**Hand-over note: visit to a supermarket cleaning contractor**

Their night crews disinfect cooler doors and handles by hand, and they can't find enough people. They want a mobile manipulator: a battery vehicle that drives itself along the coolers, with an arm that sweeps a UV-C lamp over each door. They would take 60 a year.

What they need:

- Doors lit from 0.6 to 1.8 m above the floor, with the vehicle half a metre away. The doors are always on the same side of it. The lamp must also turn to the sides of the handles.
- An arm rated for 5 kg at its flange, tool included. Other tools will follow, so the flange is ISO 9409-1-50-4-M6.
- A flat deck for 400 N of cleaning stock. Bottles leak now and then.
- Vehicle without its arm: at most 1,000 by 650 mm. Complete: at most 165 kg, for their vans' lifts.
- 1 m/s on the level, 8% ramps with the deck loaded, and bevelled door strips 20 mm high.
- Six hours of work on a charge, from the 24 V chargers they own.
- Dry indoor use, IP20.
- Shelf fillers work at the same hours. The vehicle must see them on all sides, including a person lying down (the 200 mm test piece of ISO 3691-4). Wheels, arm and lamp must then stop. A stop button must be in reach from each side.

Build cost should stay near 35,000 euros.

We have our own milling, turning, grinding, sheet-metal, welding and assembly shops. Our regular suppliers do moulding, forging, stamping, all the usual castings, profiles, printing, thermoforming, springs, rubber, glass, gears, composites, coatings and electronics.

The designer's answer:

## Worst cases

- **Arm:** straight out and level, with 5 kg at the flange.
- **Drive:** an 8% ramp with 146 kg of robot and 400 N on the deck, 187 kg in all.
- **People:** a lying person beside any corner.

## Reaching the doors

**1. The arm stands at the deck's rear right, 275 mm behind and 140 mm beside the middle.** The shoulder axis is 814 + 130 + 99 + 63.5 = 1,106.5 mm high. To light 1.8 m from 100 mm off the door, the wrist 1 axis must get 330 mm out and 513 mm up, which is 610 mm. The links give 425 + 392 = 817 mm. A pedestal in the middle would need 696 mm and would break up the deck. One at the far side would need 797 mm, almost a straight arm.

**2. We build the arm ourselves, from two joint sizes.** A bought arm would take well over half of the cost aim. Six joint sizes would save some weight, but two give useful batches: 180 large and 180 small joints a year. Each has a frameless motor, a 101:1 strain wave reducer with a crossed roller bearing, a pin brake and a hollow middle. Link weights below are estimates.

| Axis | Needs at rest | Rated / peak |
|---|---|---|
| Base | 9 N m, on the ramp | 108 / 150 |
| Shoulder | 61 for the arm + 5 × 9.81 × 0.958 = 108 N m, with the wrist turned so that the flange is farthest out | 108 / 150 |
| Elbow | 46 N m | 108 / 150 |
| Wrist 1, 3 kg lamp | 3 × 9.81 × 0.27 + 1 = 9 N m | 14 / 28 |
| Wrist 2, lamp | 6 N m | 14 / 28 |
| Wrist 3, lamp | 3 N m | 14 / 28 |

The motors give 1.5 × 101 = 151 N m and 0.3 × 101 = 30 N m before losses. The large brake slips at 2.7 × 101 = 273 N m, so it holds the arm and spares the gear in a hard stop.

**3. The upper arm is an 86 × 3 mm drawn tube bonded into two turned collars.** Turned in one piece from 118 mm bar, over 90% of the section would become chips. The shoulder's peak of 150 N m puts 9.6 MPa on the tube and 150,000 / (π × 43² × 26) = 1 MPa on the glue.

**4. The arm's supply is 48 V.** 600 W is 12.5 A at 48 V but 25 A at 24 V, and the wires share a 17 mm bore in the large joints and 10 mm in the wrists. The lamp draws 1.2 A and the tool socket gives 0.6 A. So the lamp has its own cable outside, tied to every link, with a loop at each joint.

## Keeping grip and balance

**5. Each drive wheel shares a rocker with a front castor.** With everything rigid, the drive wheels would hang 0.08 × 335 / 2 = 13 mm clear at the foot of a ramp. The rocker lets a wheel rise 24 mm above the castors' line and drop 22 mm below it. On the ramp each wheel needs (147 + 37 N) / 2 × 0.0625 = 5.7 N m, with 2% rolling drag; the gearmotor is rated 9.

**6. The rear castors are bolted to the chassis.** The arm then stands between them and the rockers' pivots. Sideways, about 122 kg of vehicle resists with 122 × 9.81 × 0.147 = 176 N m against the arm's 108.

**7. A tower under the deck carries the arm's moment.** Four 40 mm profile posts, 124 mm apart, stand under a 12 mm load plate. At 150 N m across a diagonal, the most loaded one takes 150,000 / (124 × √2) = 855 N, besides its share of the weight. The deck is 10 mm aluminium. As a beam over 700 mm, 400 N gives 9 MPa and 1 mm of sag. Its M6 threads are blind, so that a leak can't run through them.

## Seeing people and shielding light

**8. Two laser scanners hang at opposite corners and look along a slot round the base.** One scanner would leave two sides blind. The beam lies at 345 − 3 − 85 − 60 = 197 mm, under the 200 mm test piece. The slot runs from 190 to 215 mm.

**9. Scanners and stop buttons all open a two-channel lamp relay.** Two buttons, on the rear left and front right deck corners, touch all four sides. The same signals are wired to stop wheels and arm; to be tested.

**10. The lamp is a 24 W tube in an extruded body behind a quartz pane.** Ordinary glass would stop the UV-C. The pane sits in silicone channels, and a cast hood behind covers the ballast.

**11. Two 24 V, 40 Ah batteries sit low in base and cabinet.** They allow 2 × 40 × 24 / 6 = 320 W on average, but only if the base takes about 100 W of it: the link charger passes some 150 W on to the cabinet, until the base is down to two fifths of its pack.

## Making 60 a year

- **Sand-cast A356:** joint housings, elbow piece, lamp hood. Cores form the wire rooms; seats, rims and holes are machined.
- **Turned or milled 6061:** motor housings, flanges, foot, pedestal core. Pilots centre the joints' pieces, and dowels place the foot.
- **Turned and ground 42CrMo4:** motor shafts.
- **Laser-cut 5052, bent where needed:** panels, pedestal shrouds, slot walls, each 2 mm or less.
- **Laser-cut S235:** chassis, bay walls, welded rockers.
- **Extruded 6063:** lamp body, deck rim, corner strips, with one section along their length.
- **Printed PA12:** joint caps, rim corners, nose covers, LED hoop. No moulds.
- **Thermoformed ABS:** top shell, with 3° of draft.
- **Bought:** reducers, motors, bearings, brake solenoids, gearmotors, castors, scanners, cameras, force sensor, batteries, controllers, lamp parts, fasteners.

## Assembly and service

1. Bolt bay walls, posts, rockers and castors to the chassis. Fit the base's electrics, slot walls and lower covers.
2. Add the top plate with its scanners and light bars, then the shell.
3. Bolt on the cabinet frame. Fit hatch, electrics, load plate, deck and pedestal. Run silicone into the deck's joint at the rim, over its three M8 screws, round the foot of the pedestal's skin and 10 mm up the skin's two seams.
4. Build each motor and brake as a cartridge. It enters its housing from behind, the reducer from the front.
5. Clamp the arm's cable in the foot, bolt the foot down, and join modules and links outward, threading the wires.
6. Fit caps, lamp and outer cable. Close the panels.

The base battery lifts out through a hatch in the cabinet floor. The base's controllers can be reached only with the cabinet off; that is the price of stacking the two.

## Check against the brief

- **Doors 0.6 to 1.8 m:** met; 516 mm of reach at the bottom and 610 at the top, of 817. Dose per pass: to be tested.
- **Sides of handles:** six axes allow it; cable clearance to be tested.
- **5 kg at the flange:** to be tested. With the load's centre at the flange, full stretch takes all of the shoulder's rated 108 N m at rest, by estimated weights. That leaves no margin: the arm must be weighed before release, and lightened if it is heavier. A 5 kg tool whose centre lies farther out must work closer in. With the tool flange's own weight, 5 kg also puts 50 N on the force sensor. One for 50 N would go past its range at any upward start. Ours is for 100 N, which leaves 100 − 50 = 50 N for such starts but reads more coarsely. The sensor housing gives it 58 mm of width and 12.5 mm between its faces; the supplier has to confirm that it fits.
- **Flange:** met, four M6 on a 50 mm circle and a 31.5 mm recess.
- **Deck, 400 N:** met, 9 MPa where 6061-T6 yields at 240. Leaks: threads closed; silicone closes the 0.2 mm joint at the rim, the three M8 screws through the deck and the 0.3 mm gap under the pedestal's skin, which has open cable holes behind it. Without it, a spill would drip onto the cabinet's battery and electrics. It has to be cut and renewed whenever the deck or the skin comes off, and its tightness is to be tested. The deck has no lip, so a spill then runs over the rim; whether it gets in through the rear panel's air slots is to be tested.
- **Size:** met, 897 × 588 mm over screw, switch and sensor heads, of 1,000 × 650.
- **Mass:** 146 kg estimated, of 165, so met; to be weighed.
- **1 m/s:** met, 1.1 m/s.
- **8% ramp:** torque met; tyre grip to be tested, with an estimated need of 0.37.
- **20 mm strips:** rocker travel met. Climbing is to be tested, and a square-edged strip could stall the front castors. We must ask for the bevel's slope and work out the push it takes.
- **Six hours:** not shown; the loads must be summed against those 320 W, and the base's own against its 100 W, then tested.
- **24 V charging, IP20:** charging not shown. The lithium packs fill at 29.4 V, through a line for 12 A; the buyer must say what their chargers give. IP20 to be tested.
- **People:** all-round view met; a lying person not met. The beam is only 3 mm under the test piece's top, and a tilt of 0.2° uses that up within 1 m, so the scanners can miss it. Stopping distance is to be tested. Stray UV-C has to be worked out against the effective 30 J/m² a day of directive 2006/25/EC, then measured; the lamp may need side shields. The scanners and their slot must come lower, down through the belt and the chassis plate's turned-up edge; how far has to be worked out from the body's tilt over the stopping distance, and the plate may lose stiffness. The model below still has the high slot, which bars its release.
- **Stop buttons:** met.
- **Cost:** not costed; the parts must be priced against the 35,000 euros. Our own joints, two joint sizes, the bonded tube and the printed covers serve it.

Other weak spots: the tower stands on the cabinet's 5 mm floor, up to about 150 mm from the nearest base post, so the arm's sway must be measured and the floor's bending worked out, at the brake's 273 N m too; it may have to be thicker. The lamp cable flexes tightly at the ends of the joints' ranges, so it is a wearing part, whose life is to be tested. A hard stop with the arm out sideways could lift a castor and must be tried: the shoulder's brake slips only at 273 N m, and the vehicle resists with 176. If one lifts, the brake needs weaker disc springs. The arm controller caps flange and elbow at 0.5 m/s, so wide sweeps take longer. Without the cap, a swing alone could lift a castor: at the base joint's full 180° a second, the stretched arm would pull outward with 108 / 9.81 × 3.14² = 109 N, 1.1 m up. That would add 120 N m to its 108, 228 in all. With the cap it turns at 0.5 / 0.958 = 0.52 rad/s, which adds only 3 N m. It then carries at most 0.5 × 11 × 0.958 × 0.52² = 1.4 J into a stop. To tip right over, the vehicle needs 68² / (2 × 148 × 9.81 × 0.5) = 3.2 J, from the 176 − 108 = 68 N m in hand and a centre of mass estimated at 0.5 m up. The trial must include a power cut, when the arm drops a little before its pins catch.

design.py (build123d, millimetres) builds the pieces and their assembly, and ends with product, the parts list, where each made piece names the folder of its shop programs. Part 1 of 4:

FILE: design.py
"""Mobile manipulator with a UV-C lamp: wheeled base, cabinet, lit pedestal and six-axis arm."""
from math import copysign, cos, radians, sin, sqrt, tan
from types import SimpleNamespace as Sizes

from build123d import *


# ---- Arm: links and pose
FOOT_H, UPPER_ARM, FOREARM, FLANGE_H = 99, 425, 392.2, 49.6
POSE = {"base": -143, "shoulder": 23, "elbow": 126, "wrist 1": -32, "wrist 2": -45, "wrist 3": 4}
RATIO, JOINT_RANGE = 101, 360
ELBOW_RANGE = 160  # nominally 360 as well, but beyond this the forearm meets the shoulder
MID_RANGE = {"base": -270, "shoulder": -90, "elbow": 0, "wrist 1": -180, "wrist 2": -180, "wrist 3": 0}  # there the outer cable's loops hang slack
FIT, SPIGOT_FIT, PRESS, BOND = 0.02, 0.05, 0.02, 0.03  # on a radius: a pilot's and a link spigot's play, a press fit's grip, a glue line
STRETCH = 1.025  # of a rubber band on its seat
SUNK = 0.3  # a countersunk head lies so far under the face

# Links meet as spigot and socket; radial screws lie under a rubber band. Radii
BIG_SOCKET = Sizes(name="Large", r=58, band=59, seat=56.6, bore=53, inner=46, depth=12, width=11, m=4, screw=10, n=8)
MID_SOCKET = Sizes(name="Elbow", r=44, band=44.6, seat=42.6, bore=39, inner=33, depth=12, width=11, m=4, screw=10, n=6)
SMALL_SOCKET = Sizes(name="Wrist", r=38, band=39, seat=37, bore=34, inner=29, depth=8, width=8, m=3, screw=8, n=6)

# Joint modules: z runs from the output face to the cap, x along the branch. Radii and heights
# gear_bolts and out_bolts: radius and count of the hole rings of SHG-25 and SHG-14. The output screws hold 360 and 58 N m by friction; the brakes slip at 273 and 33.
LARGE = Sizes(
    name="Large", socket=BIG_SOCKET, r=59, bore=55, axis=63.5, reach=74.5, blend=2.5, rim=111.5, slope=14, top=137.5,
    window=(19, 52, 32), gear=25, gear_z=(3, 20, 40), gear_r=(30.3, 42.5), gear_bolts=(51, 12), out_bolts=(38.5, 16), gear_screw=30,
    web=45, nose=(24, 35), flange=52, can=45, stator=(21, 38, 50, 80), shield=(82, 87), leads_at=130,
    bearing="6805", race=(12.5, 14.4, 18.5, 7), front=41, seal=(16, 4), tube=9.5, tube_seat=10, shaft=(10, 12, 14),
    star=(24, 17.5), spring=(4, 3.8, 0.6, 335), spring_h=5, circlip=(11.95, 15, 1.2), solenoid=(24, 16, 13), pin=(3, 4, 10), ear=(3, 2, 8),
    encoder="iC-MU150", code=(10, 13.5, 17.5), saddle=(-22, 0, 21),
    pillar_circle=50, pillar_angles=(45, 135, 225, 315), m=3, pillars=(16, 25), flat=43,
    gear_grams=(560, 560, 190), motor_grams=(520, 140), rated=108, peak=150)
SMALL = Sizes(
    name="Wrist", socket=SMALL_SOCKET, r=39, bore=35, axis=50, reach=49.7, blend=2, rim=80, slope=18, top=108,
    window=(10, 38, 22), gear=14, gear_z=(2, 14.5, 30.5), gear_r=(17.3, 25), gear_bolts=(32, 8), out_bolts=(22, 8), gear_screw=25,
    web=34.5, nose=(16, 28), flange=39.5, can=30, stator=(15, 25, 39, 58), shield=(60, 64), leads_at=110,
    bearing="6803", race=(8.5, 9.95, 13, 5), front=32, seal=(11.5, 3), tube=6, tube_seat=7, shaft=(6.5, 8, 9.75),
    star=(15, 11.5), spring=(6, 2, 0.3, 60), spring_h=4, circlip=(8.1, 10.4, 1), solenoid=(17, 12, 9), pin=(2, 2.5, 6), ear=(2, 1, 5),
    encoder="iC-MU", code=(7.5, 11.25, 15), saddle=(0, -19, 16),
    pillar_circle=30.5, pillar_angles=(60, 180, 300), m=2.5, pillars=(14, 20), flat=25,
    gear_grams=(190, 170, 50), motor_grams=(150, 40), rated=14, peak=28)
LONG = Sizes(**{**vars(SMALL), "axis": 76.6, "rim": 105, "top": 133, "pillars": (14, 45)})  # wrist 1 has a longer barrel
SLIDE_W, SLIDE_T, CAP_WALL, BOARD_T = 2.5, 1.5, 2.5, 1.6
BEAD = Sizes(proud=1.2, h=3, r=1)
STAR_T, LINING_T, THRUST_T, SHAFT_FLAT, PIN_GAP, PIN_STROKE = 1.5, 1, 1.5, 0.6, 0.5, 2.5
AIR_GAP, CODE_T = 1.4, 1.5  # from the board to a code ring, 0.5 over its chip; the ring's thickness
TUBE_GRIP = 0.015  # on a radius: the cable tube's press fit in the output flange
CODE_HUB = Sizes(flange=3, screw=5.3, seat=7.5, top=9, wall=4.5, screw_at=155)  # heights over the code ring's face
GASKET_T, GASKET_GAP = 1.5, 1.2  # the cap stands on its pillars and squeezes the gasket by a fifth
SOLENOID_AT = 240  # degrees from the branch
ELBOW = Sizes(axis=67.5, reach=70, ball=47, wall=4.5)
FOOT = Sizes(r=74.5, rim=10, circle=66, pad=12, bore=52, web=(52, 58), lobe=(43, 22, 35), pocket=17, dowel_at=31, slot=(10, 8.02, 10))
UPPER_TUBE_R, FOREARM_TUBE_R, FLARE = 43, 37, 26
UPPER_TUBE_WALL, COLLAR_LIP, COLLAR_GLUE = 3, 1.2, 0.1
UPPER_TUBE_L, FOREARM_TUBE_L = UPPER_ARM - 2 * LARGE.reach, FOREARM - ELBOW.reach - SMALL.reach
TOOL = Sizes(r=37.5, length=42, web=(20, 23.5), plate=36, rim=31.5, circle=25, recess=15.75, port=14.5, port_pitch=0.5, flat=35.5)  # ISO 9409-1-50-4-M6

# ---- Lamp: x along it, z from the tool flange toward the light
LAMP = Sizes(x0=-100, x1=340, w=100, h=56, shoulder=16, box_h=40, spacer=16, back=24, wall=2.5, floor=4, end=3, bolts=57, bracket_w=64)
LAMP_Z = LAMP.back + LAMP.box_h
# The ballast box is a cast hood whose flanks run on into the body's shoulders. Flanks, heel and nose lean by so many degrees
HOOD = Sizes(x1=262, w=80, corner=18, edge=15, flank=7, heel=4, nose=20, wall=4, pad=1)
TYPE_PLATE = Sizes(x=100, z=52, length=88, w=22, t=0.8)
SIGHT_GLASS = Sizes(x=-76, z=52, hole=8, head=12)
# The quartz pane bears 450 N at a point, more than the arm's 250. It lies in silicone channels, squeezed from wall to gap
PANE = Sizes(length=432, w=88, t=4, lip=2.5, wall=1.2, gap=1, bite=2.8)
CABLE_D, STRAP_W = 5, 6
MOUNT = Sizes(w=19, foot=1, h=5)  # tie mounts on the joints' barrels
UPPER_STRAPS, FOREARM_STRAPS = ((78, -100), (211, -65)), ((60, 40), (260, 125))  # along the tube, and the angle of the eye
# On which joint's housing, the angle round it, the height on it, and the cable's slant from its axis
BARREL_TIES = [("base", 215, 85, -15), ("base", 135, 50, 180), ("wrist 2", -80, 28, 180), ("wrist 3", 110, 45, 120)]
COVER_TIE = Sizes(x=355, y=72, turn=100)

# ---- Cabinet and pedestal
CABINET_L, CABINET_W, DECK_Z, DECK_T, RIM_H, RIM_R, CORNER_R = 810, 540, 814, 10, 70, 22, 28
GRID, GRID_N = (100, 110), (8, 5)
GRID_THREAD, GRID_FLOOR = 6.5, 9  # the M6 holes are blind, so that nothing spilt runs into the cabinet
SEAM, SEAM_GAP, STRIP_LEG, PANEL_T = 68, 1, 96, 2
PANEL_INSET, PANEL_ROWS, PANEL_TOP_ROW, SIDE_TOP_SCREWS, END_TOP_SCREWS = 86, (706, 574, 442), 730, 257, 108
LEDGE_W, LEDGE_T, LEDGE_NOTCH, APRON_H = 18, 3, 50, 22
FLOOR_Z, FLOOR_T, POST, LOAD_T, TOWER = 357, 5, 40, 12, 62
PEDESTAL_AT, PEDESTAL_W, PEDESTAL_H, BAND_T, COVER_T, COVER_W = (275, 140), 200, 130, 12, 6, 206
MOUNT_T, CORE_R, CORE_WALL = 15, 65, 12.5
SOCKET_PLATE, SOCKET_X, SOCKET_Z, SOCKET_PITCH, PANEL_HOLE = (64, 48, 3), 40, 79, 30, 22.3
STOP_CORNERS, STOP_TILT, STOP_SUNK, STOP_HEAD = (3, 1), 30, 3, 20  # a stop button on the rear left and the front right corner: one on each of the four sides
STOP_THREAD, STOP_INSERT, STOP_DEPTH, STOP_BORE, STOP_BORE_AT = (12, 1), 15, 9, 10, 20
RISER, RISER_D = (70, -25), 50  # where cables rise from the base into the cabinet
HATCH = Sizes(at=(-190, 0), length=340, width=180, corner=10, lap=20)  # the base's battery lifts out through shell and floor, and leaves by the front panel
FLOOR_PADS = [(-140, y) for y in (-255, -125, 125, 255)]  # carry the floor on both sides of the hatch

# ---- Base
BASE_L, BASE_W, BASE_H, BASE_R, SHELL_Z, COVER_WALL = 890, 580, 352, 55, 235, 3
SKIRT_Z, BELT_Z = 50, (165, 190)
SHELL_GAP = 1.5  # over the corner bumpers: room for the scatter of the formed shell's rim
CHASSIS_Z, CHASSIS_T, TOP_Z, TOP_T, BAY_Y, BAY_L, BAY_T, BAY_FLANGE = 170, 4, 345, 4, 105, 600, 2.5, 30
DECK_TOP, COVER_SCREW_Z = CHASSIS_Z + CHASSIS_T, 184
BAY_WINDOW, BAY_PITCH, TIE_PITCH, MULLIONS, MULLION_TIE = (165, 130), 195, 15, (97.5, 289), 285
WHEEL_D, WHEEL_W, TRACK, CASTOR_AT, CASTOR_H, TRAIL = 125, 40, 445, (335, 185), 145, 38
# Each drive wheel shares a rocker with a front castor. The body stands on the pivots and the rear castors, with the arm between them.
# The pivots are the body's front tipping line. They lie so far forward that the tyres skid before it pitches, with 400 N on the deck's front half.
PIVOT, CHEEK_T, PAD_T, HUB_L = (-200, 105), 8, 8, 40
ROCK = (-5.2, 4.7)  # a drive wheel rises 24 over the line of its castors and drops 22 under it: sills of 20 and ramps of 8%
PILLAR_AT, SCANNER_AT, SCANNER_PAD, SCANNER_PILLAR = (335, 112), (397, 242), 3, 85
SCANNER = Sizes(w=80, h=86, head=35, beam=60, lead=12)  # its beam lies 197 over the floor, under the 200 of ISO 3691-4's lying test piece
LIGHT_BAR, LIGHT_INSET = (40, 20), 24
LIGHT_Z = SHELL_Z - LIGHT_BAR[1] / 2
LED = Sizes(w=10, tape=0.4, t=2, size=5, pitch=20)
# Walls close the back of the scanner slot and carry the LED strips. They stand in line with the scanners' axes, and cut each corner to pass behind them.
SLOT_WALL = Sizes(t=1.5, h=100, foot=20, screw_at=12, corner=64, hole=12, notch=12)

PITCH = {2: 0.4, 2.5: 0.45, 3: 0.5, 4: 0.7, 5: 0.8, 6: 1, 8: 1.25, 10: 1.5, 12: 1.5, 16: 1.5, 22: 1}
CLEAR = {2: 2.4, 2.5: 2.9, 3: 3.4, 4: 4.5, 5: 5.5, 6: 6.6, 8: 9, 10: 11}
CAP_HEAD = {2: 3.8, 2.5: 4.5, 3: 5.5, 4: 7, 5: 8.5, 6: 10, 8: 13, 10: 16}
BUTTON_HEAD = {2.5: 4.7, 3: 5.7, 4: 7.6, 5: 9.5, 6: 10.5, 8: 14}
CUT, FLIP = Mode.SUBTRACT, Rot(180, 0, 0)


# ==== Features that many pieces share
DRILLED = []  # the drilled holes of the piece that is being built


def polar(r, angle):
    return r * cos(radians(angle)), r * sin(radians(angle))


def ring(r, n, start=None):
    return [polar(r, (180 / n if start is None else start) + 360 * k / n) for k in range(n)]


def corners(x, y, at=(0, 0)):
    return [(at[0] + i * x, at[1] + j * y) for i, j in ((1, 1), (-1, 1), (-1, -1), (1, -1))]


def above(z, spots):
    return [Pos(x, y, z) for x, y in spots]


def below(z, spots):
    return [Pos(x, y, z) * FLIP for x, y in spots]


def radial(r, z, n):
    return [Rot(0, 0, (k + 0.5) * 360 / n) * Pos(r, 0, z) * Rot(0, 90, 0) for k in range(n)]


def on(frame, places):
    return [frame * place for place in places]


def outline(points, plane=Plane.XY):
    """A sketch through (x, y) or (x, y, corner radius)."""
    with BuildSketch(plane) as sketch:
        Polygon(*[p[:2] for p in points], align=None)
        for x, y, radius in (p for p in points if len(p) == 3):
            fillet(sketch.vertices().sort_by_distance((x, y, 0))[0], radius)
    return sketch.sketch


def mirrored(half):
    return half + [(-p[0], *p[1:]) for p in reversed(half)]


def chamfered(profile):
    """The corners of a lathe profile of (r, z) or (r, z, chamfer)."""
    points = []
    for before, (r, z, *size), after in zip(profile[-1:] + profile, profile, profile[1:] + profile[:1]):
        ways = [Vector(p[0] - r, p[1] - z).normalized() * size[0] for p in (before, after)] if size else [Vector()]
        points += [(r + way.X, z + way.Y) for way in ways]
    return points


def turned(profile, mode=Mode.ADD, frame=Location()):
    revolve(frame * outline(chamfered(profile), Plane.XZ), Axis.Z.located(frame), mode=mode)


def sleeve(r0, r1, z0, z1, mode=Mode.ADD, frame=Location()):
    turned([(r0, z0), (r1, z0), (r1, z1), (r0, z1)], mode, frame)


def slab(length, width, z0, z1, radius=0, at=((0, 0),), mode=Mode.ADD, plane=Plane.XY):
    with BuildSketch(plane.offset(z0)) as sketch:
        with Locations(*at):
            RectangleRounded(length, width, radius) if radius else Rectangle(length, width)
    extrude(sketch.sketch, z1 - z0, mode=mode)


def discs(d, z0, z1, at=((0, 0),), mode=Mode.ADD, plane=Plane.XY):
    with BuildSketch(plane.offset(z0)) as sketch:
        with Locations(*at):
            Circle(d / 2)
    extrude(sketch.sketch, z1 - z0, mode=mode)


def hexagon(flats, z0, z1, mode=Mode.ADD):
    extrude(outline(ring(flats / sqrt(3), 6, 0), Plane.XY.offset(z0)), z1 - z0, mode=mode)


def holes(places, d, depth, sink=0, counter=None, ream=False, blind=False, tap=0, pitch=0, floor=0):
    """Drilled holes; each place lies on the face, with its z out of the metal. floor: the depth of a flat bottom."""
    r, end = d / 2, floor or depth + 3 * pitch * blind
    mouth = [(r, 1)]
    if sink:
        mouth = [(sink / 2 + 1.5, 1.5), (r, r - sink / 2)]
    if counter:
        mouth = [(counter[0] / 2, 1), (counter[0] / 2, -counter[1]), (r, -counter[1])]
    if tap:
        mouth = [(tap / 2, 1), (tap / 2, -depth)] + [(r, -depth)] * blind
    with BuildPart(mode=Mode.PRIVATE) as bit:
        turned([(0, mouth[0][1]), *mouth, (r, -end), (0, -end - 0.3 * d * (blind and not floor))])
    add([place * bit.part for place in places], mode=CUT)
    DRILLED.extend(Sizes(place=place, d=d, depth=depth, end=end, sink=sink, counter=counter, ream=ream, blind=blind, tap=tap, pitch=pitch, floor=floor) for place in places)


def taps(places, m, depth, blind=False, fine=None, floor=0):
    pitch = fine or PITCH[m]
    holes(places, m - pitch, depth, blind=blind, tap=m, pitch=pitch, floor=floor)


def sinks(places, m, depth):
    holes(places, CLEAR[m], depth, sink=2.24 * m + 2 * SUNK)


# ==== Arm: castings and links
def branch(s):
    """The socket on a housing's branch: its face at the origin, z outward."""
    return Pos(s.reach, 0, s.axis) * Rot(0, 90, 0)


def rim_plane(s):
    return Plane(Pos(0, 0, s.rim) * Rot(0, -s.slope, 0))


def socket_screws(k):
    return radial(k.seat, -k.width / 2, k.n)


def socket_profile(k):
    """From the band's shoulder over the face to the floor that the spigot stops on."""
    return [(k.seat, -k.width), (k.seat, 0), (k.bore, 0, 0.5), (k.bore, -k.depth)]


def cut_socket(k, frame):
    sleeve(k.seat, k.r + 2, -k.width, 1, CUT, frame)
    turned([(0, 1), (k.bore + 1.5, 1), (k.bore, -0.5), (k.bore, -k.depth), (0, -k.depth)], CUT, frame)
    sinks(on(frame, socket_screws(k)), k.m, k.seat - k.bore + 1)


def tap_spigot(k, frame=Location()):
    taps(on(frame, radial(k.bore - SPIGOT_FIT, -k.width / 2, k.n)), k.m, k.bore - k.inner + 0.5)


def housing_skin(s, stock=0):
    """Barrel and branch, blended; with stock, as the pattern has them."""
    with BuildPart() as skin:
        sleeve(0, s.r, -10, s.top + 10, frame=Rot(0, 0, 180))
        sleeve(0, s.socket.r, -s.reach, stock, frame=branch(s))
        fillet(skin.edges().filter_by(GeomType.BSPLINE), s.blend)
        split(bisect_by=Plane.XY.offset(0.5 - stock))
        split(bisect_by=rim_plane(s).offset(stock), keep=Keep.BOTTOM)
    return skin.part


def housing_hollow(s, past=1):
    """The cored room in the branch, and the window that leads the wires into the barrel."""
    k, (rise, length, width) = s.socket, s.window
    with BuildPart() as hollow:
        turned([(0, past), (k.bore - 2.5, past), (k.bore - 2.5, -k.depth - 3.5), (k.r - 4, -k.depth - 7),
                (k.r - 4, 0.62 * s.r - s.reach), (0, 0.62 * s.r - s.reach)], frame=branch(s))
        sleeve(0, s.r - 0.2, -10, s.top, CUT, Rot(0, 0, 180))
        slab(width, length, s.bore - 8, s.r + 1, 9, [(0, s.axis + rise)], plane=Plane.YZ)
    return hollow.part


def housing(s):
    with BuildPart() as part:
        add(housing_skin(s))
        add(housing_hollow(s), mode=CUT)
        turned([(0, 0), (s.bore + 1, 0), (s.bore, 1), (s.bore, s.gear_z[2]), (s.nose[0], s.gear_z[2]), (s.nose[0], s.web),
                (s.bore, s.web), (s.bore, s.top), (0, s.top)], CUT, Rot(0, 0, 180))
        sleeve(s.r - SLIDE_T, s.r + 1, 0, SLIDE_W, CUT)
        cut_socket(s.socket, branch(s))
        holes(below(s.gear_z[2], ring(*s.gear_bolts)), CLEAR[s.socket.m], s.web - s.gear_z[2])
    return part.part


def make_large_housing():
    return housing(LARGE)


def make_wrist_housing():
    return housing(SMALL)


def make_long_wrist_housing():
    return housing(LONG)


ELBOW_BRANCH = Pos(ELBOW.reach, 0, -ELBOW.axis) * Rot(0, 90, 0)


def elbow_body(wall=0, past=0):
    """A cone that ends in a ball, with the forearm's branch; with wall, the core."""
    big, ball, mid = BIG_SOCKET, ELBOW.ball - wall, MID_SOCKET
    neck = lambda k: [(k.bore - 2.5, past), (k.bore - 2.5, -k.depth - 3), (k.r - wall, -k.depth - 6)] if wall else [(k.r, past)]
    touch = (polar(ball, -13)[0], polar(ball, -13)[1] - ELBOW.axis)
    with BuildPart() as body:
        with BuildSketch(Plane.XZ.rotated((0, 0, 180))):
            with BuildLine():
                Polyline((0, -ELBOW.axis - ball), (0, past), *neck(big), (big.r - wall, -25), touch)
                RadiusArc(touch, (0, -ELBOW.axis - ball), ball)
            make_face()
        revolve(axis=Axis.Z)
        turned([(0, past), *neck(mid), (mid.r - wall, -ELBOW.reach), (0, -ELBOW.reach)], frame=ELBOW_BRANCH)
    return body.part


def make_elbow_piece():
    with BuildPart() as part:
        add(elbow_body())
        add(elbow_body(ELBOW.wall, 1), mode=CUT)
        cut_socket(BIG_SOCKET, Location())
        cut_socket(MID_SOCKET, ELBOW_BRANCH)
    return part.part


FOOT_PROFILE = [(FOOT.bore, 0), (FOOT.r, 0, 0.5), (FOOT.r, FOOT.rim), (LARGE.r, FOOT_H - BIG_SOCKET.width),
                *[(p[0], p[1] + FOOT_H, *p[2:]) for p in socket_profile(BIG_SOCKET)], (50, FOOT_H - BIG_SOCKET.depth),
                (50, FOOT.web[1]), (7.25, FOOT.web[1]), (7.25, FOOT.web[0]), (FOOT.bore, FOOT.web[0])]
FOOT_BOLTS, FOOT_DOWELS = ring(FOOT.circle, 4), ring(FOOT.circle, 2, FOOT.dowel_at)


def make_foot():
    """One dowel goes into a reamed hole, the other into a slot that points at it."""
    with BuildPart() as part:
        turned(FOOT_PROFILE)
        discs(2 * FOOT.lobe[1], 0, FOOT.lobe[2], ring(FOOT.lobe[0], 4, 0), CUT)
        with BuildSketch(Plane.XY.offset(FOOT.pad)):
            with PolarLocations(FOOT.circle + 10, 4, 45):
                SlotCenterToCenter(20, FOOT.pocket)
        extrude(amount=FOOT_H, mode=CUT)
        holes(below(0, FOOT_BOLTS), 8.5, FOOT.pad)
        holes(below(0, FOOT_DOWELS[:1]), 8, 10, ream=True, blind=True)
        with BuildSketch():
            with Locations(FOOT_DOWELS[1]):
                SlotOverall(*FOOT.slot[:2], rotation=FOOT.dowel_at)
        extrude(amount=FOOT.slot[2], mode=CUT)
        taps(below(FOOT.web[0], [(0, 0)]), 16, FOOT.web[1] - FOOT.web[0])
        sinks(on(Pos(0, 0, FOOT_H), socket_screws(BIG_SOCKET)), BIG_SOCKET.m, 5)
    return part.part


def tube_end(k, r, flare):
    """A link tube's end, from its bore round the spigot and the flare to its plain outside."""
    tip, spigot = 0.2 - k.depth, k.bore - SPIGOT_FIT
    return [(k.inner, tip), (spigot, tip, 0.6), (spigot, 0), (k.band - 0.4, 0), (k.band - 0.4, 4), (r, flare)]


def far_end(points, length):
    return [(p[0], length - p[1], *p[2:]) for p in reversed(points)]


COLLAR_PROFILE = [*tube_end(BIG_SOCKET, UPPER_TUBE_R + COLLAR_LIP, FLARE), (UPPER_TUBE_R + COLLAR_GLUE, FLARE, 0.3), (UPPER_TUBE_R + COLLAR_GLUE, 0),
                  (UPPER_TUBE_R - UPPER_TUBE_WALL, 0), (UPPER_TUBE_R - UPPER_TUBE_WALL, -2, 0.5), (BIG_SOCKET.inner, -2)]
UPPER_END = [(UPPER_TUBE_R - UPPER_TUBE_WALL, 0), (UPPER_TUBE_R, 0, 0.6)]
UPPER_TUBE_PROFILE = UPPER_END + far_end(UPPER_END, UPPER_TUBE_L)
FOREARM_TUBE_PROFILE = [*tube_end(MID_SOCKET, FOREARM_TUBE_R, 20), *far_end(tube_end(SMALL_SOCKET, FOREARM_TUBE_R, 7), FOREARM_TUBE_L),
                        (SMALL_SOCKET.inner, 154), (MID_SOCKET.inner, 150)]


def make_upper_arm_tube():
    """Drawn tube, bonded into a flared collar at each end; the shoulder's peak torque puts 1 MPa on the glue."""
    with BuildPart() as part:
        turned(UPPER_TUBE_PROFILE)
    return part.part


def make_upper_arm_collar():
    with BuildPart() as part:
        turned(COLLAR_PROFILE)
        tap_spigot(BIG_SOCKET)
    return part.part


def make_forearm_tube():
    with BuildPart() as part:
        turned(FOREARM_TUBE_PROFILE)
        tap_spigot(MID_SOCKET)
        tap_spigot(SMALL_SOCKET, Pos(0, 0, FOREARM_TUBE_L) * FLIP)
    return part.part


SENSOR_HOUSING_PROFILE = [(TOOL.rim + 0.5, -TOOL.length), (TOOL.r, -TOOL.length, 1.5), (TOOL.r, -SMALL_SOCKET.width),
                          *socket_profile(SMALL_SOCKET), (31, -SMALL_SOCKET.depth), (31, -TOOL.web[0]), (17, -TOOL.web[0]),
                          (17, -TOOL.web[1]), (TOOL.rim + 0.5, -TOOL.web[1])]
# The screws in both faces of the force sensor hold more torque by friction than the last joint's brake
SENSOR_SCREWS, PLATE_SCREWS, TOOL_BOLTS = ring(24, 6), ring(13, 10), ring(TOOL.circle, 4)
TOOL_PORT = Pos(TOOL.flat, 0, -TOOL.port) * Rot(0, 90, 0)


def make_sensor_housing():
    with BuildPart() as part:
        turned(SENSOR_HOUSING_PROFILE)
        slab(12, 40, 0, 5, mode=CUT, plane=Plane(TOOL_PORT))
        taps([TOOL_PORT], 8, 5.5, fine=TOOL.port_pitch)
        holes(above(-TOOL.web[0], SENSOR_SCREWS), CLEAR[3], TOOL.web[1] - TOOL.web[0])
        sinks(socket_screws(SMALL_SOCKET), SMALL_SOCKET.m, 4)
    return part.part


TOOL_FLANGE_PROFILE = [(TOOL.recess, -FLANGE_H, 0.5), (TOOL.rim, -FLANGE_H, 0.5), (TOOL.rim, -TOOL.plate, 0.5),
                       (8, -TOOL.plate), (8, 6 - FLANGE_H), (TOOL.recess, 6 - FLANGE_H)]


def make_tool_flange():
    """ISO 9409-1-50-4-M6."""
    with BuildPart() as part:
        turned(TOOL_FLANGE_PROFILE)
        taps(below(-FLANGE_H, TOOL_BOLTS), 6, FLANGE_H - TOOL.plate)
        holes(below(-FLANGE_H, [(-TOOL.circle, 0)]), 6, 8, ream=True, blind=True)
        taps(above(-TOOL.plate, PLATE_SCREWS), 3, FLANGE_H - TOOL.plate - 6)
    return part.part


def band_bore(k):
    return round(k.seat / STRETCH, 1)


def band(k):
    with BuildPart() as part:
        sleeve(band_bore(k), k.band, -k.width, 0)
    return part.part


def make_large_band():
    return band(BIG_SOCKET)


def make_elbow_band():
    return band(MID_SOCKET)


def make_wrist_band():
    return band(SMALL_SOCKET)


# ==== Arm: the pieces of a joint module
def pillar_spots(s):
    return [polar(s.pillar_circle, angle) for angle in s.pillar_angles]


def board_z(s):
    return s.shield[1] + s.pillars[0]


def cap_seat(s):
    """The heights of the pillars' tops and of the cap screws' heads."""
    return board_z(s) + BOARD_T + s.pillars[1], s.top - 6


def dome(s, wall=0):
    r, top, edge = s.r - 0.3 - wall, s.top - wall, 8 - wall
    with BuildPart() as body:
        revolve(outline([(0, s.axis - 20), (r, s.axis - 20), (r, top - 2, edge), (r - 16, top, 40), (0, top)], Plane.XZ), Axis.Z)
    return body.part


def cut_notches(s, width, floor):
    """From each pillar outward, and from the floor upward."""
    with BuildSketch(Plane.XY.offset(floor)) as sketch:
        with PolarLocations(s.r, len(s.pillar_angles), s.pillar_angles[0]):
            SlotCenterToCenter(2 * (s.r - s.pillar_circle), width)
    extrude(sketch.sketch, s.top - floor, mode=CUT)


def cap(s):
    """A dome with a round bead on its slanted rim; the screws lie in notches, on bosses that grow from the wall."""
    foot, seat = cap_seat(s)
    lip = rim_plane(s).offset(GASKET_GAP)
    with BuildPart() as hollow:
        add(dome(s, CAP_WALL))
        cut_notches(s, s.m + 7.5, foot)
    with BuildPart() as part:
        sleeve(0, s.r + BEAD.proud, s.axis - 20, s.top)
        split(bisect_by=lip.offset(BEAD.h), keep=Keep.BOTTOM)
        split(bisect_by=lip)
        fillet(part.edges().filter_by(GeomType.ELLIPSE), BEAD.r)
        add(dome(s))
        add(hollow.part, mode=CUT)
        split(bisect_by=lip)
        discs(CLEAR[s.m], foot, s.top, pillar_spots(s), CUT)
        cut_notches(s, BUTTON_HEAD[s.m] + 0.8, seat)
    return part.part


def gasket(s):
    stretch = 1 / cos(radians(s.slope))
    with BuildPart() as part:
        with BuildSketch():
            Ellipse(s.r * stretch, s.r)
            Ellipse((s.bore + 0.6) * stretch, s.bore + 0.6, mode=CUT)
        extrude(amount=GASKET_T)
    return part.part


def slide_ring_profile(s):
    return [(s.r - SLIDE_T - 0.04, 0.05), (s.r + 0.2, 0.05), (s.r + 0.2, SLIDE_W), (s.r - SLIDE_T - 0.04, SLIDE_W)]


def slide_ring(s):
    with BuildPart() as part:
        turned(slide_ring_profile(s))
    return part.part


def collar_z(s):
    return tube_span(s)[0] + s.tube_seat


def output_flange_profile(s):
    """The reducer's pilot and the cable tube's seat are cut in one chucking; the seat's collar reaches into the wave generator."""
    k, face, pilot, collar = s.socket, s.gear_z[0], s.gear_r[0] + 0.8 - FIT, s.shaft[1] - 0.5
    return [(k.inner, -k.depth), (k.bore - SPIGOT_FIT, -k.depth, 0.6), (k.bore - SPIGOT_FIT, face), (pilot, face), (pilot, face + 2, 0.4),
            (collar, face + 2), (collar, collar_z(s), 0.3), (s.tube, collar_z(s), 0.3), (s.tube, 1 - face), (s.tube - 1, 1 - face),
            (s.tube - 1, -face, 0.5), (k.inner, -face)]


def output_flange(s):
    with BuildPart() as part:
        turned(output_flange_profile(s))
        holes(above(s.gear_z[0], ring(*s.out_bolts, 0)), CLEAR[s.socket.m], 2 * s.gear_z[0])
        tap_spigot(s.socket)
    return part.part


def output_code_z(s):
    return board_z(s) + BOARD_T + AIR_GAP


def tube_span(s):
    return 1 - s.gear_z[0], output_code_z(s) + CODE_HUB.seat


def cable_tube(s):
    """Only the output flange holds it, on a ground seat and end. It runs 0.5 clear of the motor shaft; all pilots together put it 0.13 off centre at most."""
    with BuildPart() as part:
        sleeve(s.tube - 1, s.tube, *tube_span(s))
        sleeve(s.tube - 1, s.tube + TUBE_GRIP, tube_span(s)[0], collar_z(s))
    return part.part


def encoder_hub_profile(s):
    """Its lip stops on the cable tube's end, which sets the air gap, and is a bell mouth for the wires."""
    h, rim, boss = CODE_HUB, s.code[2], s.tube + CODE_HUB.wall
    return [(rim + BOND, CODE_T / 2), (rim + 1, CODE_T / 2), (rim + 1, h.flange), (boss, h.flange), (boss, h.top, 1), (s.tube - 1, h.top, 1),
            (s.tube - 1, h.seat), (s.tube + FIT, h.seat), (s.tube + FIT, CODE_T, 0.3), (rim + BOND, CODE_T)]


def hub_screw(s):
    return Pos(s.tube + CODE_HUB.wall, 0, CODE_HUB.screw) * Rot(0, 90, 0)


def encoder_hub(s):
    with BuildPart() as part:
        turned(encoder_hub_profile(s), frame=Rot(0, 0, 180))
        taps([hub_screw(s)], 3, CODE_HUB.wall + 0.5)
    return part.part


def shield_screws(s):
    return ring((s.stator[1] + s.can) / 2, 3, 85)


def motor_housing_profile(s):
    (nose, tip), (_, stator, seat, _), race = s.nose, s.stator, s.race[2] + FIT
    rear = s.front + s.race[3]
    return [(s.seal[0], tip, 0.5), (nose - FIT, tip, 0.8), (nose - FIT, s.web), (s.bore - 0.5, s.web, 0.4), (s.bore - 0.5, s.flange),
            (s.can, s.flange), (s.can, s.shield[0]), (stator, s.shield[0], 0.3), (stator, seat), (stator - 2, seat), (stator - 2, rear),
            (race, rear, 0.4), (race, s.front), (s.seal[0], s.front)]


def motor_housing(s):
    with BuildPart() as part:
        turned(motor_housing_profile(s))
        taps(below(s.web, ring(*s.gear_bolts)), s.socket.m, s.flange - s.web)
        taps(above(s.shield[0], shield_screws(s)), s.m, 6, blind=True)
    return part.part


def rear_bearing_z(s):
    return s.shield[0] - 1.5


def end_shield_profile(s):
    (z0, z1), race, start = s.shield, s.race[2] + FIT, rear_bearing_z(s)
    end = start + s.race[3] + 0.3  # the front bearing alone locates the shaft
    return [(race, start, 0.4), (s.stator[1] - FIT, start, 0.4), (s.stator[1] - FIT, z0), (s.bore - 0.7, z0), (s.bore - 0.7, z1),
            (race + 2, z1), (race + 2, end + 1), (race - 1.5, end + 1), (race - 1.5, end), (race, end)]


def solenoid_place(s):
    """The solenoid's front face; its pin points along -x, at the star."""
    return Rot(0, 0, SOLENOID_AT + 25 * (s.gear == LARGE.gear)) * Pos(s.star[0] + 2 * PIN_GAP, 0, s.shield[1])


def solenoid_ears(s):
    return [(5, side * (s.solenoid[1] / 2 + s.ear[0] + 0.5)) for side in (1, -1)]


def lead_hole(s):
    return polar(s.stator[1] - 5, s.leads_at)


def brake_hole(s):
    return tuple((solenoid_place(s) * Pos(10, 0, 0)).position)[:2]


def end_shield(s):
    z0, z1 = s.shield
    with BuildPart() as part:
        turned(end_shield_profile(s))
        slab(20, 2 * s.r, z0, z1, at=[(s.flat + 10, 0)], mode=CUT)
        holes(above(z1, shield_screws(s)), CLEAR[s.m], z1 - z0)
        holes(above(z1, [lead_hole(s)]), 8, z1 - rear_bearing_z(s))
        taps(above(z1, pillar_spots(s)), s.m, z1 - z0)
        taps(on(solenoid_place(s), above(0, solenoid_ears(s))), s.ear[0], z1 - rear_bearing_z(s))
    return part.part


def star_z(s):
    return rear_bearing_z(s) + s.race[3] + s.spring_h


def thrust_z(s):
    return star_z(s) + STAR_T + LINING_T


def circlip_groove(s):
    """DIN 471: the radius of its floor, and the heights of its flanks."""
    floor, _, thick = s.circlip
    return floor, thrust_z(s) + THRUST_T - 0.1, thrust_z(s) + THRUST_T + thick


def shaft_flats(s):
    """The two flats that drive the thrust washer: their distance from the axis, and where they start."""
    return s.race[0] - SHAFT_FLAT, thrust_z(s) - LINING_T / 2


def shaft_end(s):
    return board_z(s) - AIR_GAP - CODE_T


def motor_shaft_profile(s, stock=0):
    (bore, cam, rotor), seat = s.shaft, s.race[0] + 0.004 + stock  # k5, as the bearings ask
    tip, end = collar_z(s) + 0.5, shaft_end(s)
    return [(bore, tip, 0.3), (cam + PRESS + stock, tip, 0.4), (cam + PRESS + stock, s.gear_z[1]), (seat, s.gear_z[1], 0.2), (seat, s.front + s.race[3]),
            (rotor - BOND, s.front + s.race[3]), (rotor - BOND, rear_bearing_z(s)), (seat, rear_bearing_z(s)), (seat, end, 0.3), (bore, end)]


def motor_shaft(s):
    (floor, z0, z1), (flat, start) = circlip_groove(s), shaft_flats(s)
    with BuildPart() as part:
        turned(motor_shaft_profile(s))
        sleeve(floor, s.race[1], z0, z1, CUT)
        slab(20, 4, start, shaft_end(s), at=[(0, flat + 2), (0, -flat - 2)], mode=CUT)
    return part.part


def brake_star(s):
    """Thin spring strip: a tooth takes the star's own energy (0.11 J in a large joint at full speed) by bending, and springs back."""
    tip, root = s.star
    with BuildPart() as part:
        with BuildSketch() as sketch:
            Circle(root)
            with PolarLocations(tip / 2, 6, 30):
                Rectangle(tip, tip / 5)
            fillet([v for v in sketch.vertices() if abs(Vector(v).length - root) < 0.01 and abs(v.Y) > 0.01], 1.5)
            Circle(s.race[0] + 0.15, mode=CUT)
        extrude(amount=STAR_T)
    return part.part


def thrust_washer(s):
    with BuildSketch() as bore:
        Circle(s.race[0] + 0.1)
        Rectangle(4 * s.race[0], 2 * (shaft_flats(s)[0] + 0.1), mode=Mode.INTERSECT)
    with BuildPart() as part:
        discs(2 * s.star[1], 0, THRUST_T)
        extrude(bore.sketch, THRUST_T, mode=CUT)
    return part.part


def board_sockets(s):
    """The middles of the bus sockets toward the cable tube and toward the branch, of those for motor and brake, and of the wrists' fused outlet."""
    if s is LARGE:
        return {"J1": (-44.5, 0), "J2": (27, 0), "J3": (9, 33), "J4": (10, -35), "J5": (-35, 0)}
    return {"J1": (0, -28), "J2": (20.25, 0), "J3": (6, 23), "J4": (-22, -15)}


SADDLE_PEG = 3


def drive_board(s):
    with BuildPart() as part:
        with BuildSketch():
            Circle(s.bore - 1)
            with Locations((s.flat + 10, 0)):
                Rectangle(20, 2 * s.r, mode=CUT)
            Circle(s.tube + 0.7, mode=CUT)
            with Locations(*pillar_spots(s)):
                Circle((s.m + 0.2) / 2, mode=CUT)
            with Locations(lead_hole(s)):
                Circle(4, mode=CUT)
            with Locations(brake_hole(s)):
                Circle(2.5, mode=CUT)
            with Locations(s.saddle[:2]):
                Circle(SADDLE_PEG / 2, mode=CUT)
        extrude(amount=BOARD_T)
    return part.part


def make_large_cap():
    return cap(LARGE)


def make_wrist_cap():
    return cap(SMALL)


def make_large_gasket():
    return gasket(LARGE)


def make_wrist_gasket():
    return gasket(SMALL)


def make_large_slide_ring():
    return slide_ring(LARGE)


def make_wrist_slide_ring():
    return slide_ring(SMALL)


def make_large_output_flange():
    return output_flange(LARGE)


def make_wrist_output_flange():
    return output_flange(SMALL)


def make_large_cable_tube():
    return cable_tube(LARGE)


def make_wrist_cable_tube():
    return cable_tube(SMALL)


def make_large_motor_housing():
    return motor_housing(LARGE)


def make_wrist_motor_housing():
    return motor_housing(SMALL)


def make_large_end_shield():
    return end_shield(LARGE)


def make_wrist_end_shield():
    return end_shield(SMALL)


def make_large_motor_shaft():
    return motor_shaft(LARGE)


def make_wrist_motor_shaft():
    return motor_shaft(SMALL)


def make_large_brake_star():
    return brake_star(LARGE)


def make_wrist_brake_star():
    return brake_star(SMALL)


def make_large_thrust_washer():
    return thrust_washer(LARGE)


def make_wrist_thrust_washer():
    return thrust_washer(SMALL)


def make_large_encoder_hub():
    return encoder_hub(LARGE)


def make_wrist_encoder_hub():
    return encoder_hub(SMALL)


def make_large_drive_board():
    return drive_board(LARGE)


def make_wrist_drive_board():
    return drive_board(SMALL)


# ==== Arm: bought units
def roller_race(s, r):
    z = (s.gear_z[1] + s.gear_z[2] - 3) / 2
    return [(r, z - 3), (r + 3, z), (r, z + 3)]


def flexspline(s):
    (face, front, back), (cup, inner) = s.gear_z, s.gear_r
    with BuildPart() as part:
        turned([(inner + 0.04, front), (s.bore - FIT, front), (s.bore - FIT, back, 0.8), (cup, back), (cup, face + 2.5), (cup + 0.7, face + 2.5),
                (cup + 0.7, back - 0.7), (inner + 0.04, back - 0.7), *reversed(roller_race(s, inner + 0.04))])
        discs(CLEAR[s.socket.m], front, back, ring(*s.gear_bolts), CUT)
    return part.part


def circular_spline(s):
    (face, front, back), (cup, inner) = s.gear_z, s.gear_r
    with BuildPart() as part:
        turned([(cup + 0.8, face, 0.4), (inner, face), *roller_race(s, inner), (inner, back - 3), (cup + 2, back - 3), (cup + 2, front - 3), (cup + 0.8, front - 3)])
        taps(below(face, ring(*s.out_bolts, 0)), s.socket.m, 8, blind=True)
    return part.part


def wave_generator(s):
    (face, front, _), cam, cup = s.gear_z, s.shaft[1], s.gear_r[0] - 0.04
    with BuildPart() as part:
        turned([(cam, face + 3), (cup, face + 3), (cup, front - 3), (cam + 4, front - 3), (cam + 4, front), (cam, front)])
    return part.part


def stator(s):
    bore, r, z0, z1 = s.stator
    with BuildPart() as part:
        turned([(bore, z0, 1.5), (r - BOND, z0, 0.5), (r - BOND, z1 - 4), (r - 1.5, z1 - 4), (r - 1.5, z1, 1), (bore, z1, 1.5)])
        with BuildSketch(Plane.XY.offset(z0 + 3)):
            with PolarLocations(bore, 18):
                Rectangle(3, 1.5)
        extrude(amount=z1 - z0 - 6, mode=CUT)
    return part.part


def plain_ring(r0, r1, height):
    with BuildPart() as part:
        sleeve(r0, r1, 0, height)
    return part.part


def rotor(s):
    return plain_ring(s.shaft[2], s.stator[0] - 0.5, s.stator[3] - s.stator[2] - 4)


def inner_race(s):
    return plain_ring(s.race[0], s.race[1], s.race[3])


def outer_race(s):
    _, inner, r, width = s.race
    side = [(inner + 0.04, 0.4), (r - 1.5, 0.4), (r - 1.5, 0), (r, 0, 0.3)]
    with BuildPart() as part:
        turned(side + far_end(side, width))
    return part.part


def shaft_seal(s):
    return plain_ring(s.race[0], *s.seal)


def disc_springs(s):
    count, width, thick, _ = s.spring
    zigzag = [(s.race[0] + 0.2 + width * (k % 2), (s.spring_h + 0.3 - thick) * k / count - 0.15) for k in range(count + 1)]
    with BuildPart() as part:
        for (r0, z0), (r1, z1) in zip(zigzag, zigzag[1:]):
            turned([(r0, z0), (r1, z1), (r1, z1 + thick), (r0, z0 + thick)])
    return part.part


def friction_washer(s):
    """With the disc springs it holds 2.7 N m in a large joint and 0.33 N m in a wrist: three times the load at the motor."""
    return plain_ring(s.race[0] + 0.15, s.star[1], LINING_T)


def circlip(s):
    bore, rim, thick = s.circlip
    with BuildPart() as part:
        sleeve(bore, rim, 0, thick)
        slab(rim, 2, 0, thick, at=[(rim, 0)], mode=CUT)
    return part.part


# Both code rings have two nonius tracks of 32 and 31 pole pairs on a steel back. The poles are 1.5 wide (wrists 1.28),
# so the field falls to an eighth with each millimetre: at the chip on the board's other face it is under 0.5% of that chip's own.
def motor_code_ring(s):
    """Its carrier is a cup that stops on the shaft's end, z = 0."""
    (bore, _, rim), seat = s.code, s.race[0] + BOND
    with BuildPart() as part:
        turned([(seat, -2, 0.3), (seat + 1, -2), (seat + 1, 0), (rim, 0), (rim, CODE_T), (bore, CODE_T), (bore, 0), (seat, 0)])
    return part.part


def output_code_ring(s):
    return plain_ring(s.code[0], s.code[2], CODE_T)


def pin_place(s):
    """In the solenoid, level with the star."""
    return Pos(0, 0, star_z(s) + STAR_T / 2 - s.shield[1]) * Rot(0, 90, 0)


def brake_solenoid(s):
    """Its 72 ohm coil gets 48 V for 0.1 s: 1100 ampere-turns, 2.4 N in a wrist and 6 N in a large joint at full gap. Pulsed down to 0.5 W, it then holds."""
    (length, width, height), (pin, plunger, guide), (m, thick, _) = s.solenoid, s.pin, s.ear
    with BuildPart() as part:
        slab(length, width, 0, height, 1, [(length / 2, 0)])
        slab(2 * m + 2, width + 4 * m + 2, 0, thick, 1, [(5, 0)])
        discs(CLEAR[m], 0, thick, solenoid_ears(s), CUT)
        turned([(0, 0), (pin + 0.03, 0), (pin + 0.03, guide), (plunger + 0.1, guide), (plunger + 0.1, length - 2), (0, length - 2)], CUT, pin_place(s))
    return part.part


def wire_saddle(s):
    """Its split arrowhead catches under the board."""
    height, peg, catch = s.saddle[2], SADDLE_PEG / 2 - 0.05, -BOARD_T - 0.05
    with BuildPart() as part:
        turned([(0, catch - 2), (peg - 0.3, catch - 2), (peg + 0.4, catch), (peg, catch), (peg, 0), (2.3, 0), (2.3, height - 4), (0, height - 4)])
        slab(1, 6, catch - 2, 4, mode=CUT)
        slab(5, 6, height - 4, height, 1)
        slab(3, 6, height - 2.7, height - 1.2, mode=CUT)
    return part.part


def lead_bush():
    with BuildPart() as part:
        turned([(3.3, -5.5), (4 - BOND, -5.5, 0.3), (4 - BOND, 0), (4.7, 0), (4.7, 1), (3.3, 1, 0.5)])
    return part.part


def brake_pin(s):
    (pin, plunger, guide), end = s.pin, s.solenoid[0] - 2
    with BuildPart() as part:
        turned([(0, -PIN_GAP), (pin, -PIN_GAP, 0.3), (pin, guide + PIN_STROKE), (plunger, guide + PIN_STROKE), (plunger, end), (0, end)])
    return part.part


def force_sensor():
    with BuildPart() as part:
        turned([(0, -TOOL.plate - 2), (8 - FIT, -TOOL.plate - 2, 0.4), (8 - FIT, -TOOL.plate), (18, -TOOL.plate), (18, 1 - TOOL.plate), (29, 1 - TOOL.plate),
                (29, -TOOL.web[1]), (17 - FIT, -TOOL.web[1]), (17 - FIT, 1.5 - TOOL.web[1], 0.4), (0, 1.5 - TOOL.web[1])])
        taps(above(-TOOL.web[1], SENSOR_SCREWS), 3, 7.5, blind=True)
        holes(above(1.5 - TOOL.web[1], PLATE_SCREWS), CLEAR[3], 14, counter=(6, 4))
    return part.part


def tool_socket():
    with BuildPart() as part:
        turned([(0, -5), (4, -5), (4, 0), (5, 0), (5, 1.5), (4, 1.5), (4, 7), (2.8, 7), (2.8, 2), (0, 2)])
    return part.part


# ==== Lamp
def across_lamp(x):
    return Plane.YZ.offset(x)


LAMP_FRONT, LAMP_INSIDE, BODY_SIDE = LAMP_Z + LAMP.h, LAMP_Z + LAMP.floor, LAMP.w / 2
GROOVE_Y, GROOVE_TOP, GROOVE_H = PANE.w / 2 + PANE.gap, LAMP_FRONT - PANE.lip, PANE.t + 2 * PANE.gap
BODY_SKIN = [(HOOD.w / 2 + 0.5, LAMP_Z, 1), (BODY_SIDE, LAMP_Z + LAMP.shoulder, 40), (BODY_SIDE, LAMP_FRONT, 6)]
BODY_SECTION = mirrored([
    *BODY_SKIN, (41, LAMP_FRONT), (41, GROOVE_TOP), (GROOVE_Y, GROOVE_TOP), (GROOVE_Y, GROOVE_TOP - GROOVE_H),
    (41, GROOVE_TOP - GROOVE_H), (41, LAMP_FRONT - 17), (BODY_SIDE - LAMP.wall, LAMP_FRONT - 17), (BODY_SIDE - LAMP.wall, LAMP_Z + 22),
    (43.5, LAMP_Z + 11), (34, LAMP_Z + 11), (34, LAMP_INSIDE)])
BODY_PORTS = mirrored([(38.5, LAMP_Z + 6), (45, LAMP_FRONT - 13)])
BOX_SCREWS = [(x, y) for x in (-64, 225) for y in (30, -30)]
BALLAST_SCREWS, HOLDER_SCREWS, REFLECTOR_SCREWS = [(70, 0), (220, 0)], [(-50, 25), (-50, -25)], [(-15, 0)]
LAMP_CLIP, LAMP_WIRE_HOLE, LAMP_GLAND = (240, 0), (-80, 0), (-5, 52)
LAMP_BOLTS, HOOD_PAD = [(LAMP.bolts, 0), (-LAMP.bolts, 0)], (2 * LAMP.bolts + 20, 42)


def end_screws(ports, x0, x1):
    return [Pos(x, y, z) * Rot(0, turn, 0) for x, turn in ((x0, -90), (x1, 90)) for y, z in ports]


def make_lamp_body():
    x0, x1 = LAMP.x0 + LAMP.end, LAMP.x1 - LAMP.end
    with BuildPart() as part:
        extrude(outline(BODY_SECTION, across_lamp(x0)), x1 - x0)
        taps(end_screws(BODY_PORTS, x0, x1), 3, 8, blind=True)
        holes(below(LAMP_Z, BOX_SCREWS), CLEAR[4], LAMP.floor)
        holes(below(LAMP_Z, [LAMP_WIRE_HOLE]), 16, LAMP.floor)
        taps(below(LAMP_Z, [*BALLAST_SCREWS, *HOLDER_SCREWS, *REFLECTOR_SCREWS, LAMP_CLIP]), 3, LAMP.floor)
    return part.part


def hood_body(wall=0, past=0):
    """With wall, the room inside; past runs it on beyond the rim."""
    with BuildPart() as body:
        for z in (LAMP_Z + past, LAMP.back + HOOD.pad + wall):
            flank, heel, nose = (wall / cos(radians(lean)) + (LAMP_Z - z) * tan(radians(lean)) for lean in (HOOD.flank, HOOD.heel, HOOD.nose))
            x0, x1 = LAMP.x0 + heel, HOOD.x1 - nose
            with BuildSketch(Plane.XY.offset(z)):
                with Locations(((x0 + x1) / 2, 0)):
                    RectangleRounded(x1 - x0, HOOD.w - 2 * flank, HOOD.corner - wall)
        loft(ruled=True)
        fillet(body.edges().group_by(Axis.Z)[0], HOOD.edge - wall)
    return body.part


def hood_room(past=1):
    """The inside, between the bosses."""
    with BuildPart() as room:
        add(hood_body(HOOD.wall, past))
        for x, y in BOX_SCREWS:
            for z, w in ((LAMP_Z + past, RIM_BOSS), (LAMP.back, RIM_BOSS + 3)):
                with BuildSketch(Plane.XY.offset(z)):
                    with Locations((x, y + copysign(RIM_BOSS / 2, y))):
                        SlotCenterToCenter(RIM_BOSS, w, rotation=90)
            loft(ruled=True, mode=CUT)
        for spot in LAMP_BOLTS:
            turned([(0, LAMP.back), (12, LAMP.back), (7, LAMP.back + BOLT_BOSS), (0, LAMP.back + BOLT_BOSS)], CUT, Pos(*spot))
    return room.part


def hood_outside(stock=0):
    """With the pad for the bracket; stock lies on the pad and the rim."""
    with BuildPart() as part:
        add(hood_body(0, stock))
        with BuildSketch(Plane.XY.offset(LAMP.back + HOOD.pad)):
            RectangleRounded(*HOOD_PAD, 18)
        extrude(amount=-HOOD.pad - stock, taper=10)
    return part.part


def on_flank(side, x, z):
    """A place on the hood's flank, z outward."""
    return Pos(x, side * (HOOD.w / 2 - (LAMP_Z - z) * tan(radians(HOOD.flank))), z) * Rot(-side * (90 + HOOD.flank), 0, 0)


BOLT_BOSS, RIM_BOSS = 11, 10
GLAND_SEAT = on_flank(1, *LAMP_GLAND)
SIGHT_SEAT = on_flank(-1, SIGHT_GLASS.x, SIGHT_GLASS.z)


def make_ballast_box():
    outside, room = hood_outside(), hood_room()
    with BuildPart() as part:
        add(outside)
        add(room, mode=CUT)
        taps(above(LAMP_Z, BOX_SCREWS), 4, 9, blind=True)
        taps(below(LAMP.back, LAMP_BOLTS), 6, BOLT_BOSS)
        holes([GLAND_SEAT], 12.3, HOOD.wall + 0.5)
        holes([SIGHT_SEAT], SIGHT_GLASS.hole, HOOD.wall + 0.5)
    return part.part

def make_type_plate():
    with BuildPart() as part:
        slab(TYPE_PLATE.length, TYPE_PLATE.w, 0, TYPE_PLATE.t, 2)
    return part.part


def sight_glass():
    """It shows the tube's glow, which comes through the wire hole, and stops its UV-C."""
    r, head = SIGHT_GLASS.hole / 2 - BOND, SIGHT_GLASS.head / 2
    with BuildPart() as part:
        turned([(0, -HOOD.wall), (r, -HOOD.wall, 0.4), (r, 0), (head, 0), (head, 1.2, 0.6), (0, 1.2)])
    return part.part


def make_lamp_end():
    with BuildPart() as part:
        extrude(outline(mirrored(BODY_SKIN)), LAMP.end)
        discs(CLEAR[3], 0, LAMP.end, BODY_PORTS, CUT)
    return part.part


SEAL_HALF = [(-PANE.wall, PANE.t / 2 + PANE.wall, 0.6), (PANE.bite, PANE.t / 2 + PANE.wall, 0.6), (PANE.bite, PANE.t / 2), (0, PANE.t / 2)]
SEAL_SECTION = SEAL_HALF + far_end(SEAL_HALF, 0)
SIDE_SEAL_L, END_SEAL_L = PANE.length + 2 * PANE.gap, PANE.w - 2 * PANE.bite


def window_seal(length):
    """A channel over the pane's edge, which runs along x."""
    with BuildPart() as part:
        extrude(outline(SEAL_SECTION, Plane.YZ), length / 2, both=True)
    return part.part


def make_window_side_seal():
    return window_seal(SIDE_SEAL_L)


def make_window_end_seal():
    return window_seal(END_SEAL_L)


REFLECTOR = Sizes(x0=-30, x1=330, t=0.5, base=19, wing=38, angle=60, bend=2)


def make_reflector():
    f = REFLECTOR
    (dy, dz), (ny, nz) = polar(f.wing, f.angle), polar(f.t, f.angle + 90)
    half = [(f.base, 0, f.bend + f.t), (f.base + dy, dz), (f.base + dy + ny, dz + nz), (f.base - f.t * tan(radians(f.angle / 2)), f.t, f.bend)]
    with BuildPart() as part:
        extrude(outline(mirrored(half), across_lamp(f.x0)), f.x1 - f.x0)
        discs(CLEAR[3], 0, f.t, [*REFLECTOR_SCREWS, LAMP_CLIP], CUT)
    return part.part


ADAPTER_PROFILE = [(10, -4), (TOOL.recess - SPIGOT_FIT, -4, 0.6), (TOOL.recess - SPIGOT_FIT, 0), (44, 0, 2), (44, LAMP.spacer, 0.5), (10, LAMP.spacer)]


def make_lamp_adapter():
    """Mates with ISO 9409-1-50-4-M6."""
    with BuildPart() as part:
        turned(ADAPTER_PROFILE)
        holes(above(LAMP.spacer, TOOL_BOLTS), CLEAR[6], LAMP.spacer)
        holes(above(LAMP.spacer, [(TOOL.circle, 0)]), 6, LAMP.spacer, ream=True)
    return part.part


def make_lamp_bracket():
    thick = LAMP.back - LAMP.spacer
    with BuildPart() as part:
        slab(2 * LAMP.bolts + 24, LAMP.bracket_w, 0, thick, 28)
        discs(CLEAR[6], 0, thick, LAMP_BOLTS, CUT)
        sinks(above(thick, TOOL_BOLTS), 6, thick)
    return part.part


def uv_tube():
    with BuildPart() as part:
        slab(44, 22, -8, 22, 8, plane=Plane.YZ)
        discs(17.5, 22, 312, [(10.5, 0), (-10.5, 0)], plane=Plane.YZ)
        discs(10, -8, 8, [(298, 0)], plane=Plane.XZ)
    return part.part


def lamp_holder():
    """2G11."""
    with BuildPart() as part:
        slab(20, 60, 0, 3, 3)
        slab(14, 50, 0, 34, 2, [(11, 0)])
        slab(44, 22, 10, 18, 8, [(0, 20)], CUT, Plane.YZ)
        discs(CLEAR[3], 0, 3, [(0, y) for _, y in HOLDER_SCREWS], CUT)
    return part.part


def lamp_clip():
    with BuildPart() as part:
        half = [(13, 0), (19.7, 15), (19.7, 23.2), (17, 26.5), (16.6, 26.2), (19.2, 23), (19.2, 15.1), (12.7, 0.5)]
        extrude(outline(mirrored(half), across_lamp(-5)), 10)
        discs(CLEAR[3], 0, 2, mode=CUT)
    return part.part


def block(length, width, height):
    with BuildPart() as part:
        slab(length, width, 0, height)
    return part.part


def strap_eye(r):
    return r + 1 + CABLE_D / 2


def cable_strap(r):
    with BuildPart() as part:
        with BuildSketch():
            Circle(r + 1.5)
            with Locations((strap_eye(r), 0)):
                Circle(CABLE_D / 2 + 1.5)
                Circle(CABLE_D / 2, mode=CUT)
            Circle(r, mode=CUT)
        extrude(amount=STRAP_W / 2, both=True)
    return part.part


def ballast():
    reach = (BALLAST_SCREWS[1][0] - BALLAST_SCREWS[0][0]) / 2
    with BuildPart() as part:
        slab(2 * reach + 10, 40, 0, 2, 3)
        slab(2 * reach - 12, 40, 0, 24, 3)
        discs(CLEAR[3], 0, 2, [(reach, 0), (-reach, 0)], CUT)
    return part.part


# ==== Cabinet
FLOOR_TOP, RIM_Z, UNDER_DECK = FLOOR_Z + FLOOR_T, DECK_Z - RIM_H, DECK_Z - DECK_T
GRID_SPOTS = [((i - (GRID_N[0] - 1) / 2) * GRID[0], (j - (GRID_N[1] - 1) / 2) * GRID[1]) for i in range(GRID_N[0]) for j in range(GRID_N[1])]
POST_SPOTS = corners(*GRID_SPOTS[-1])[1:]
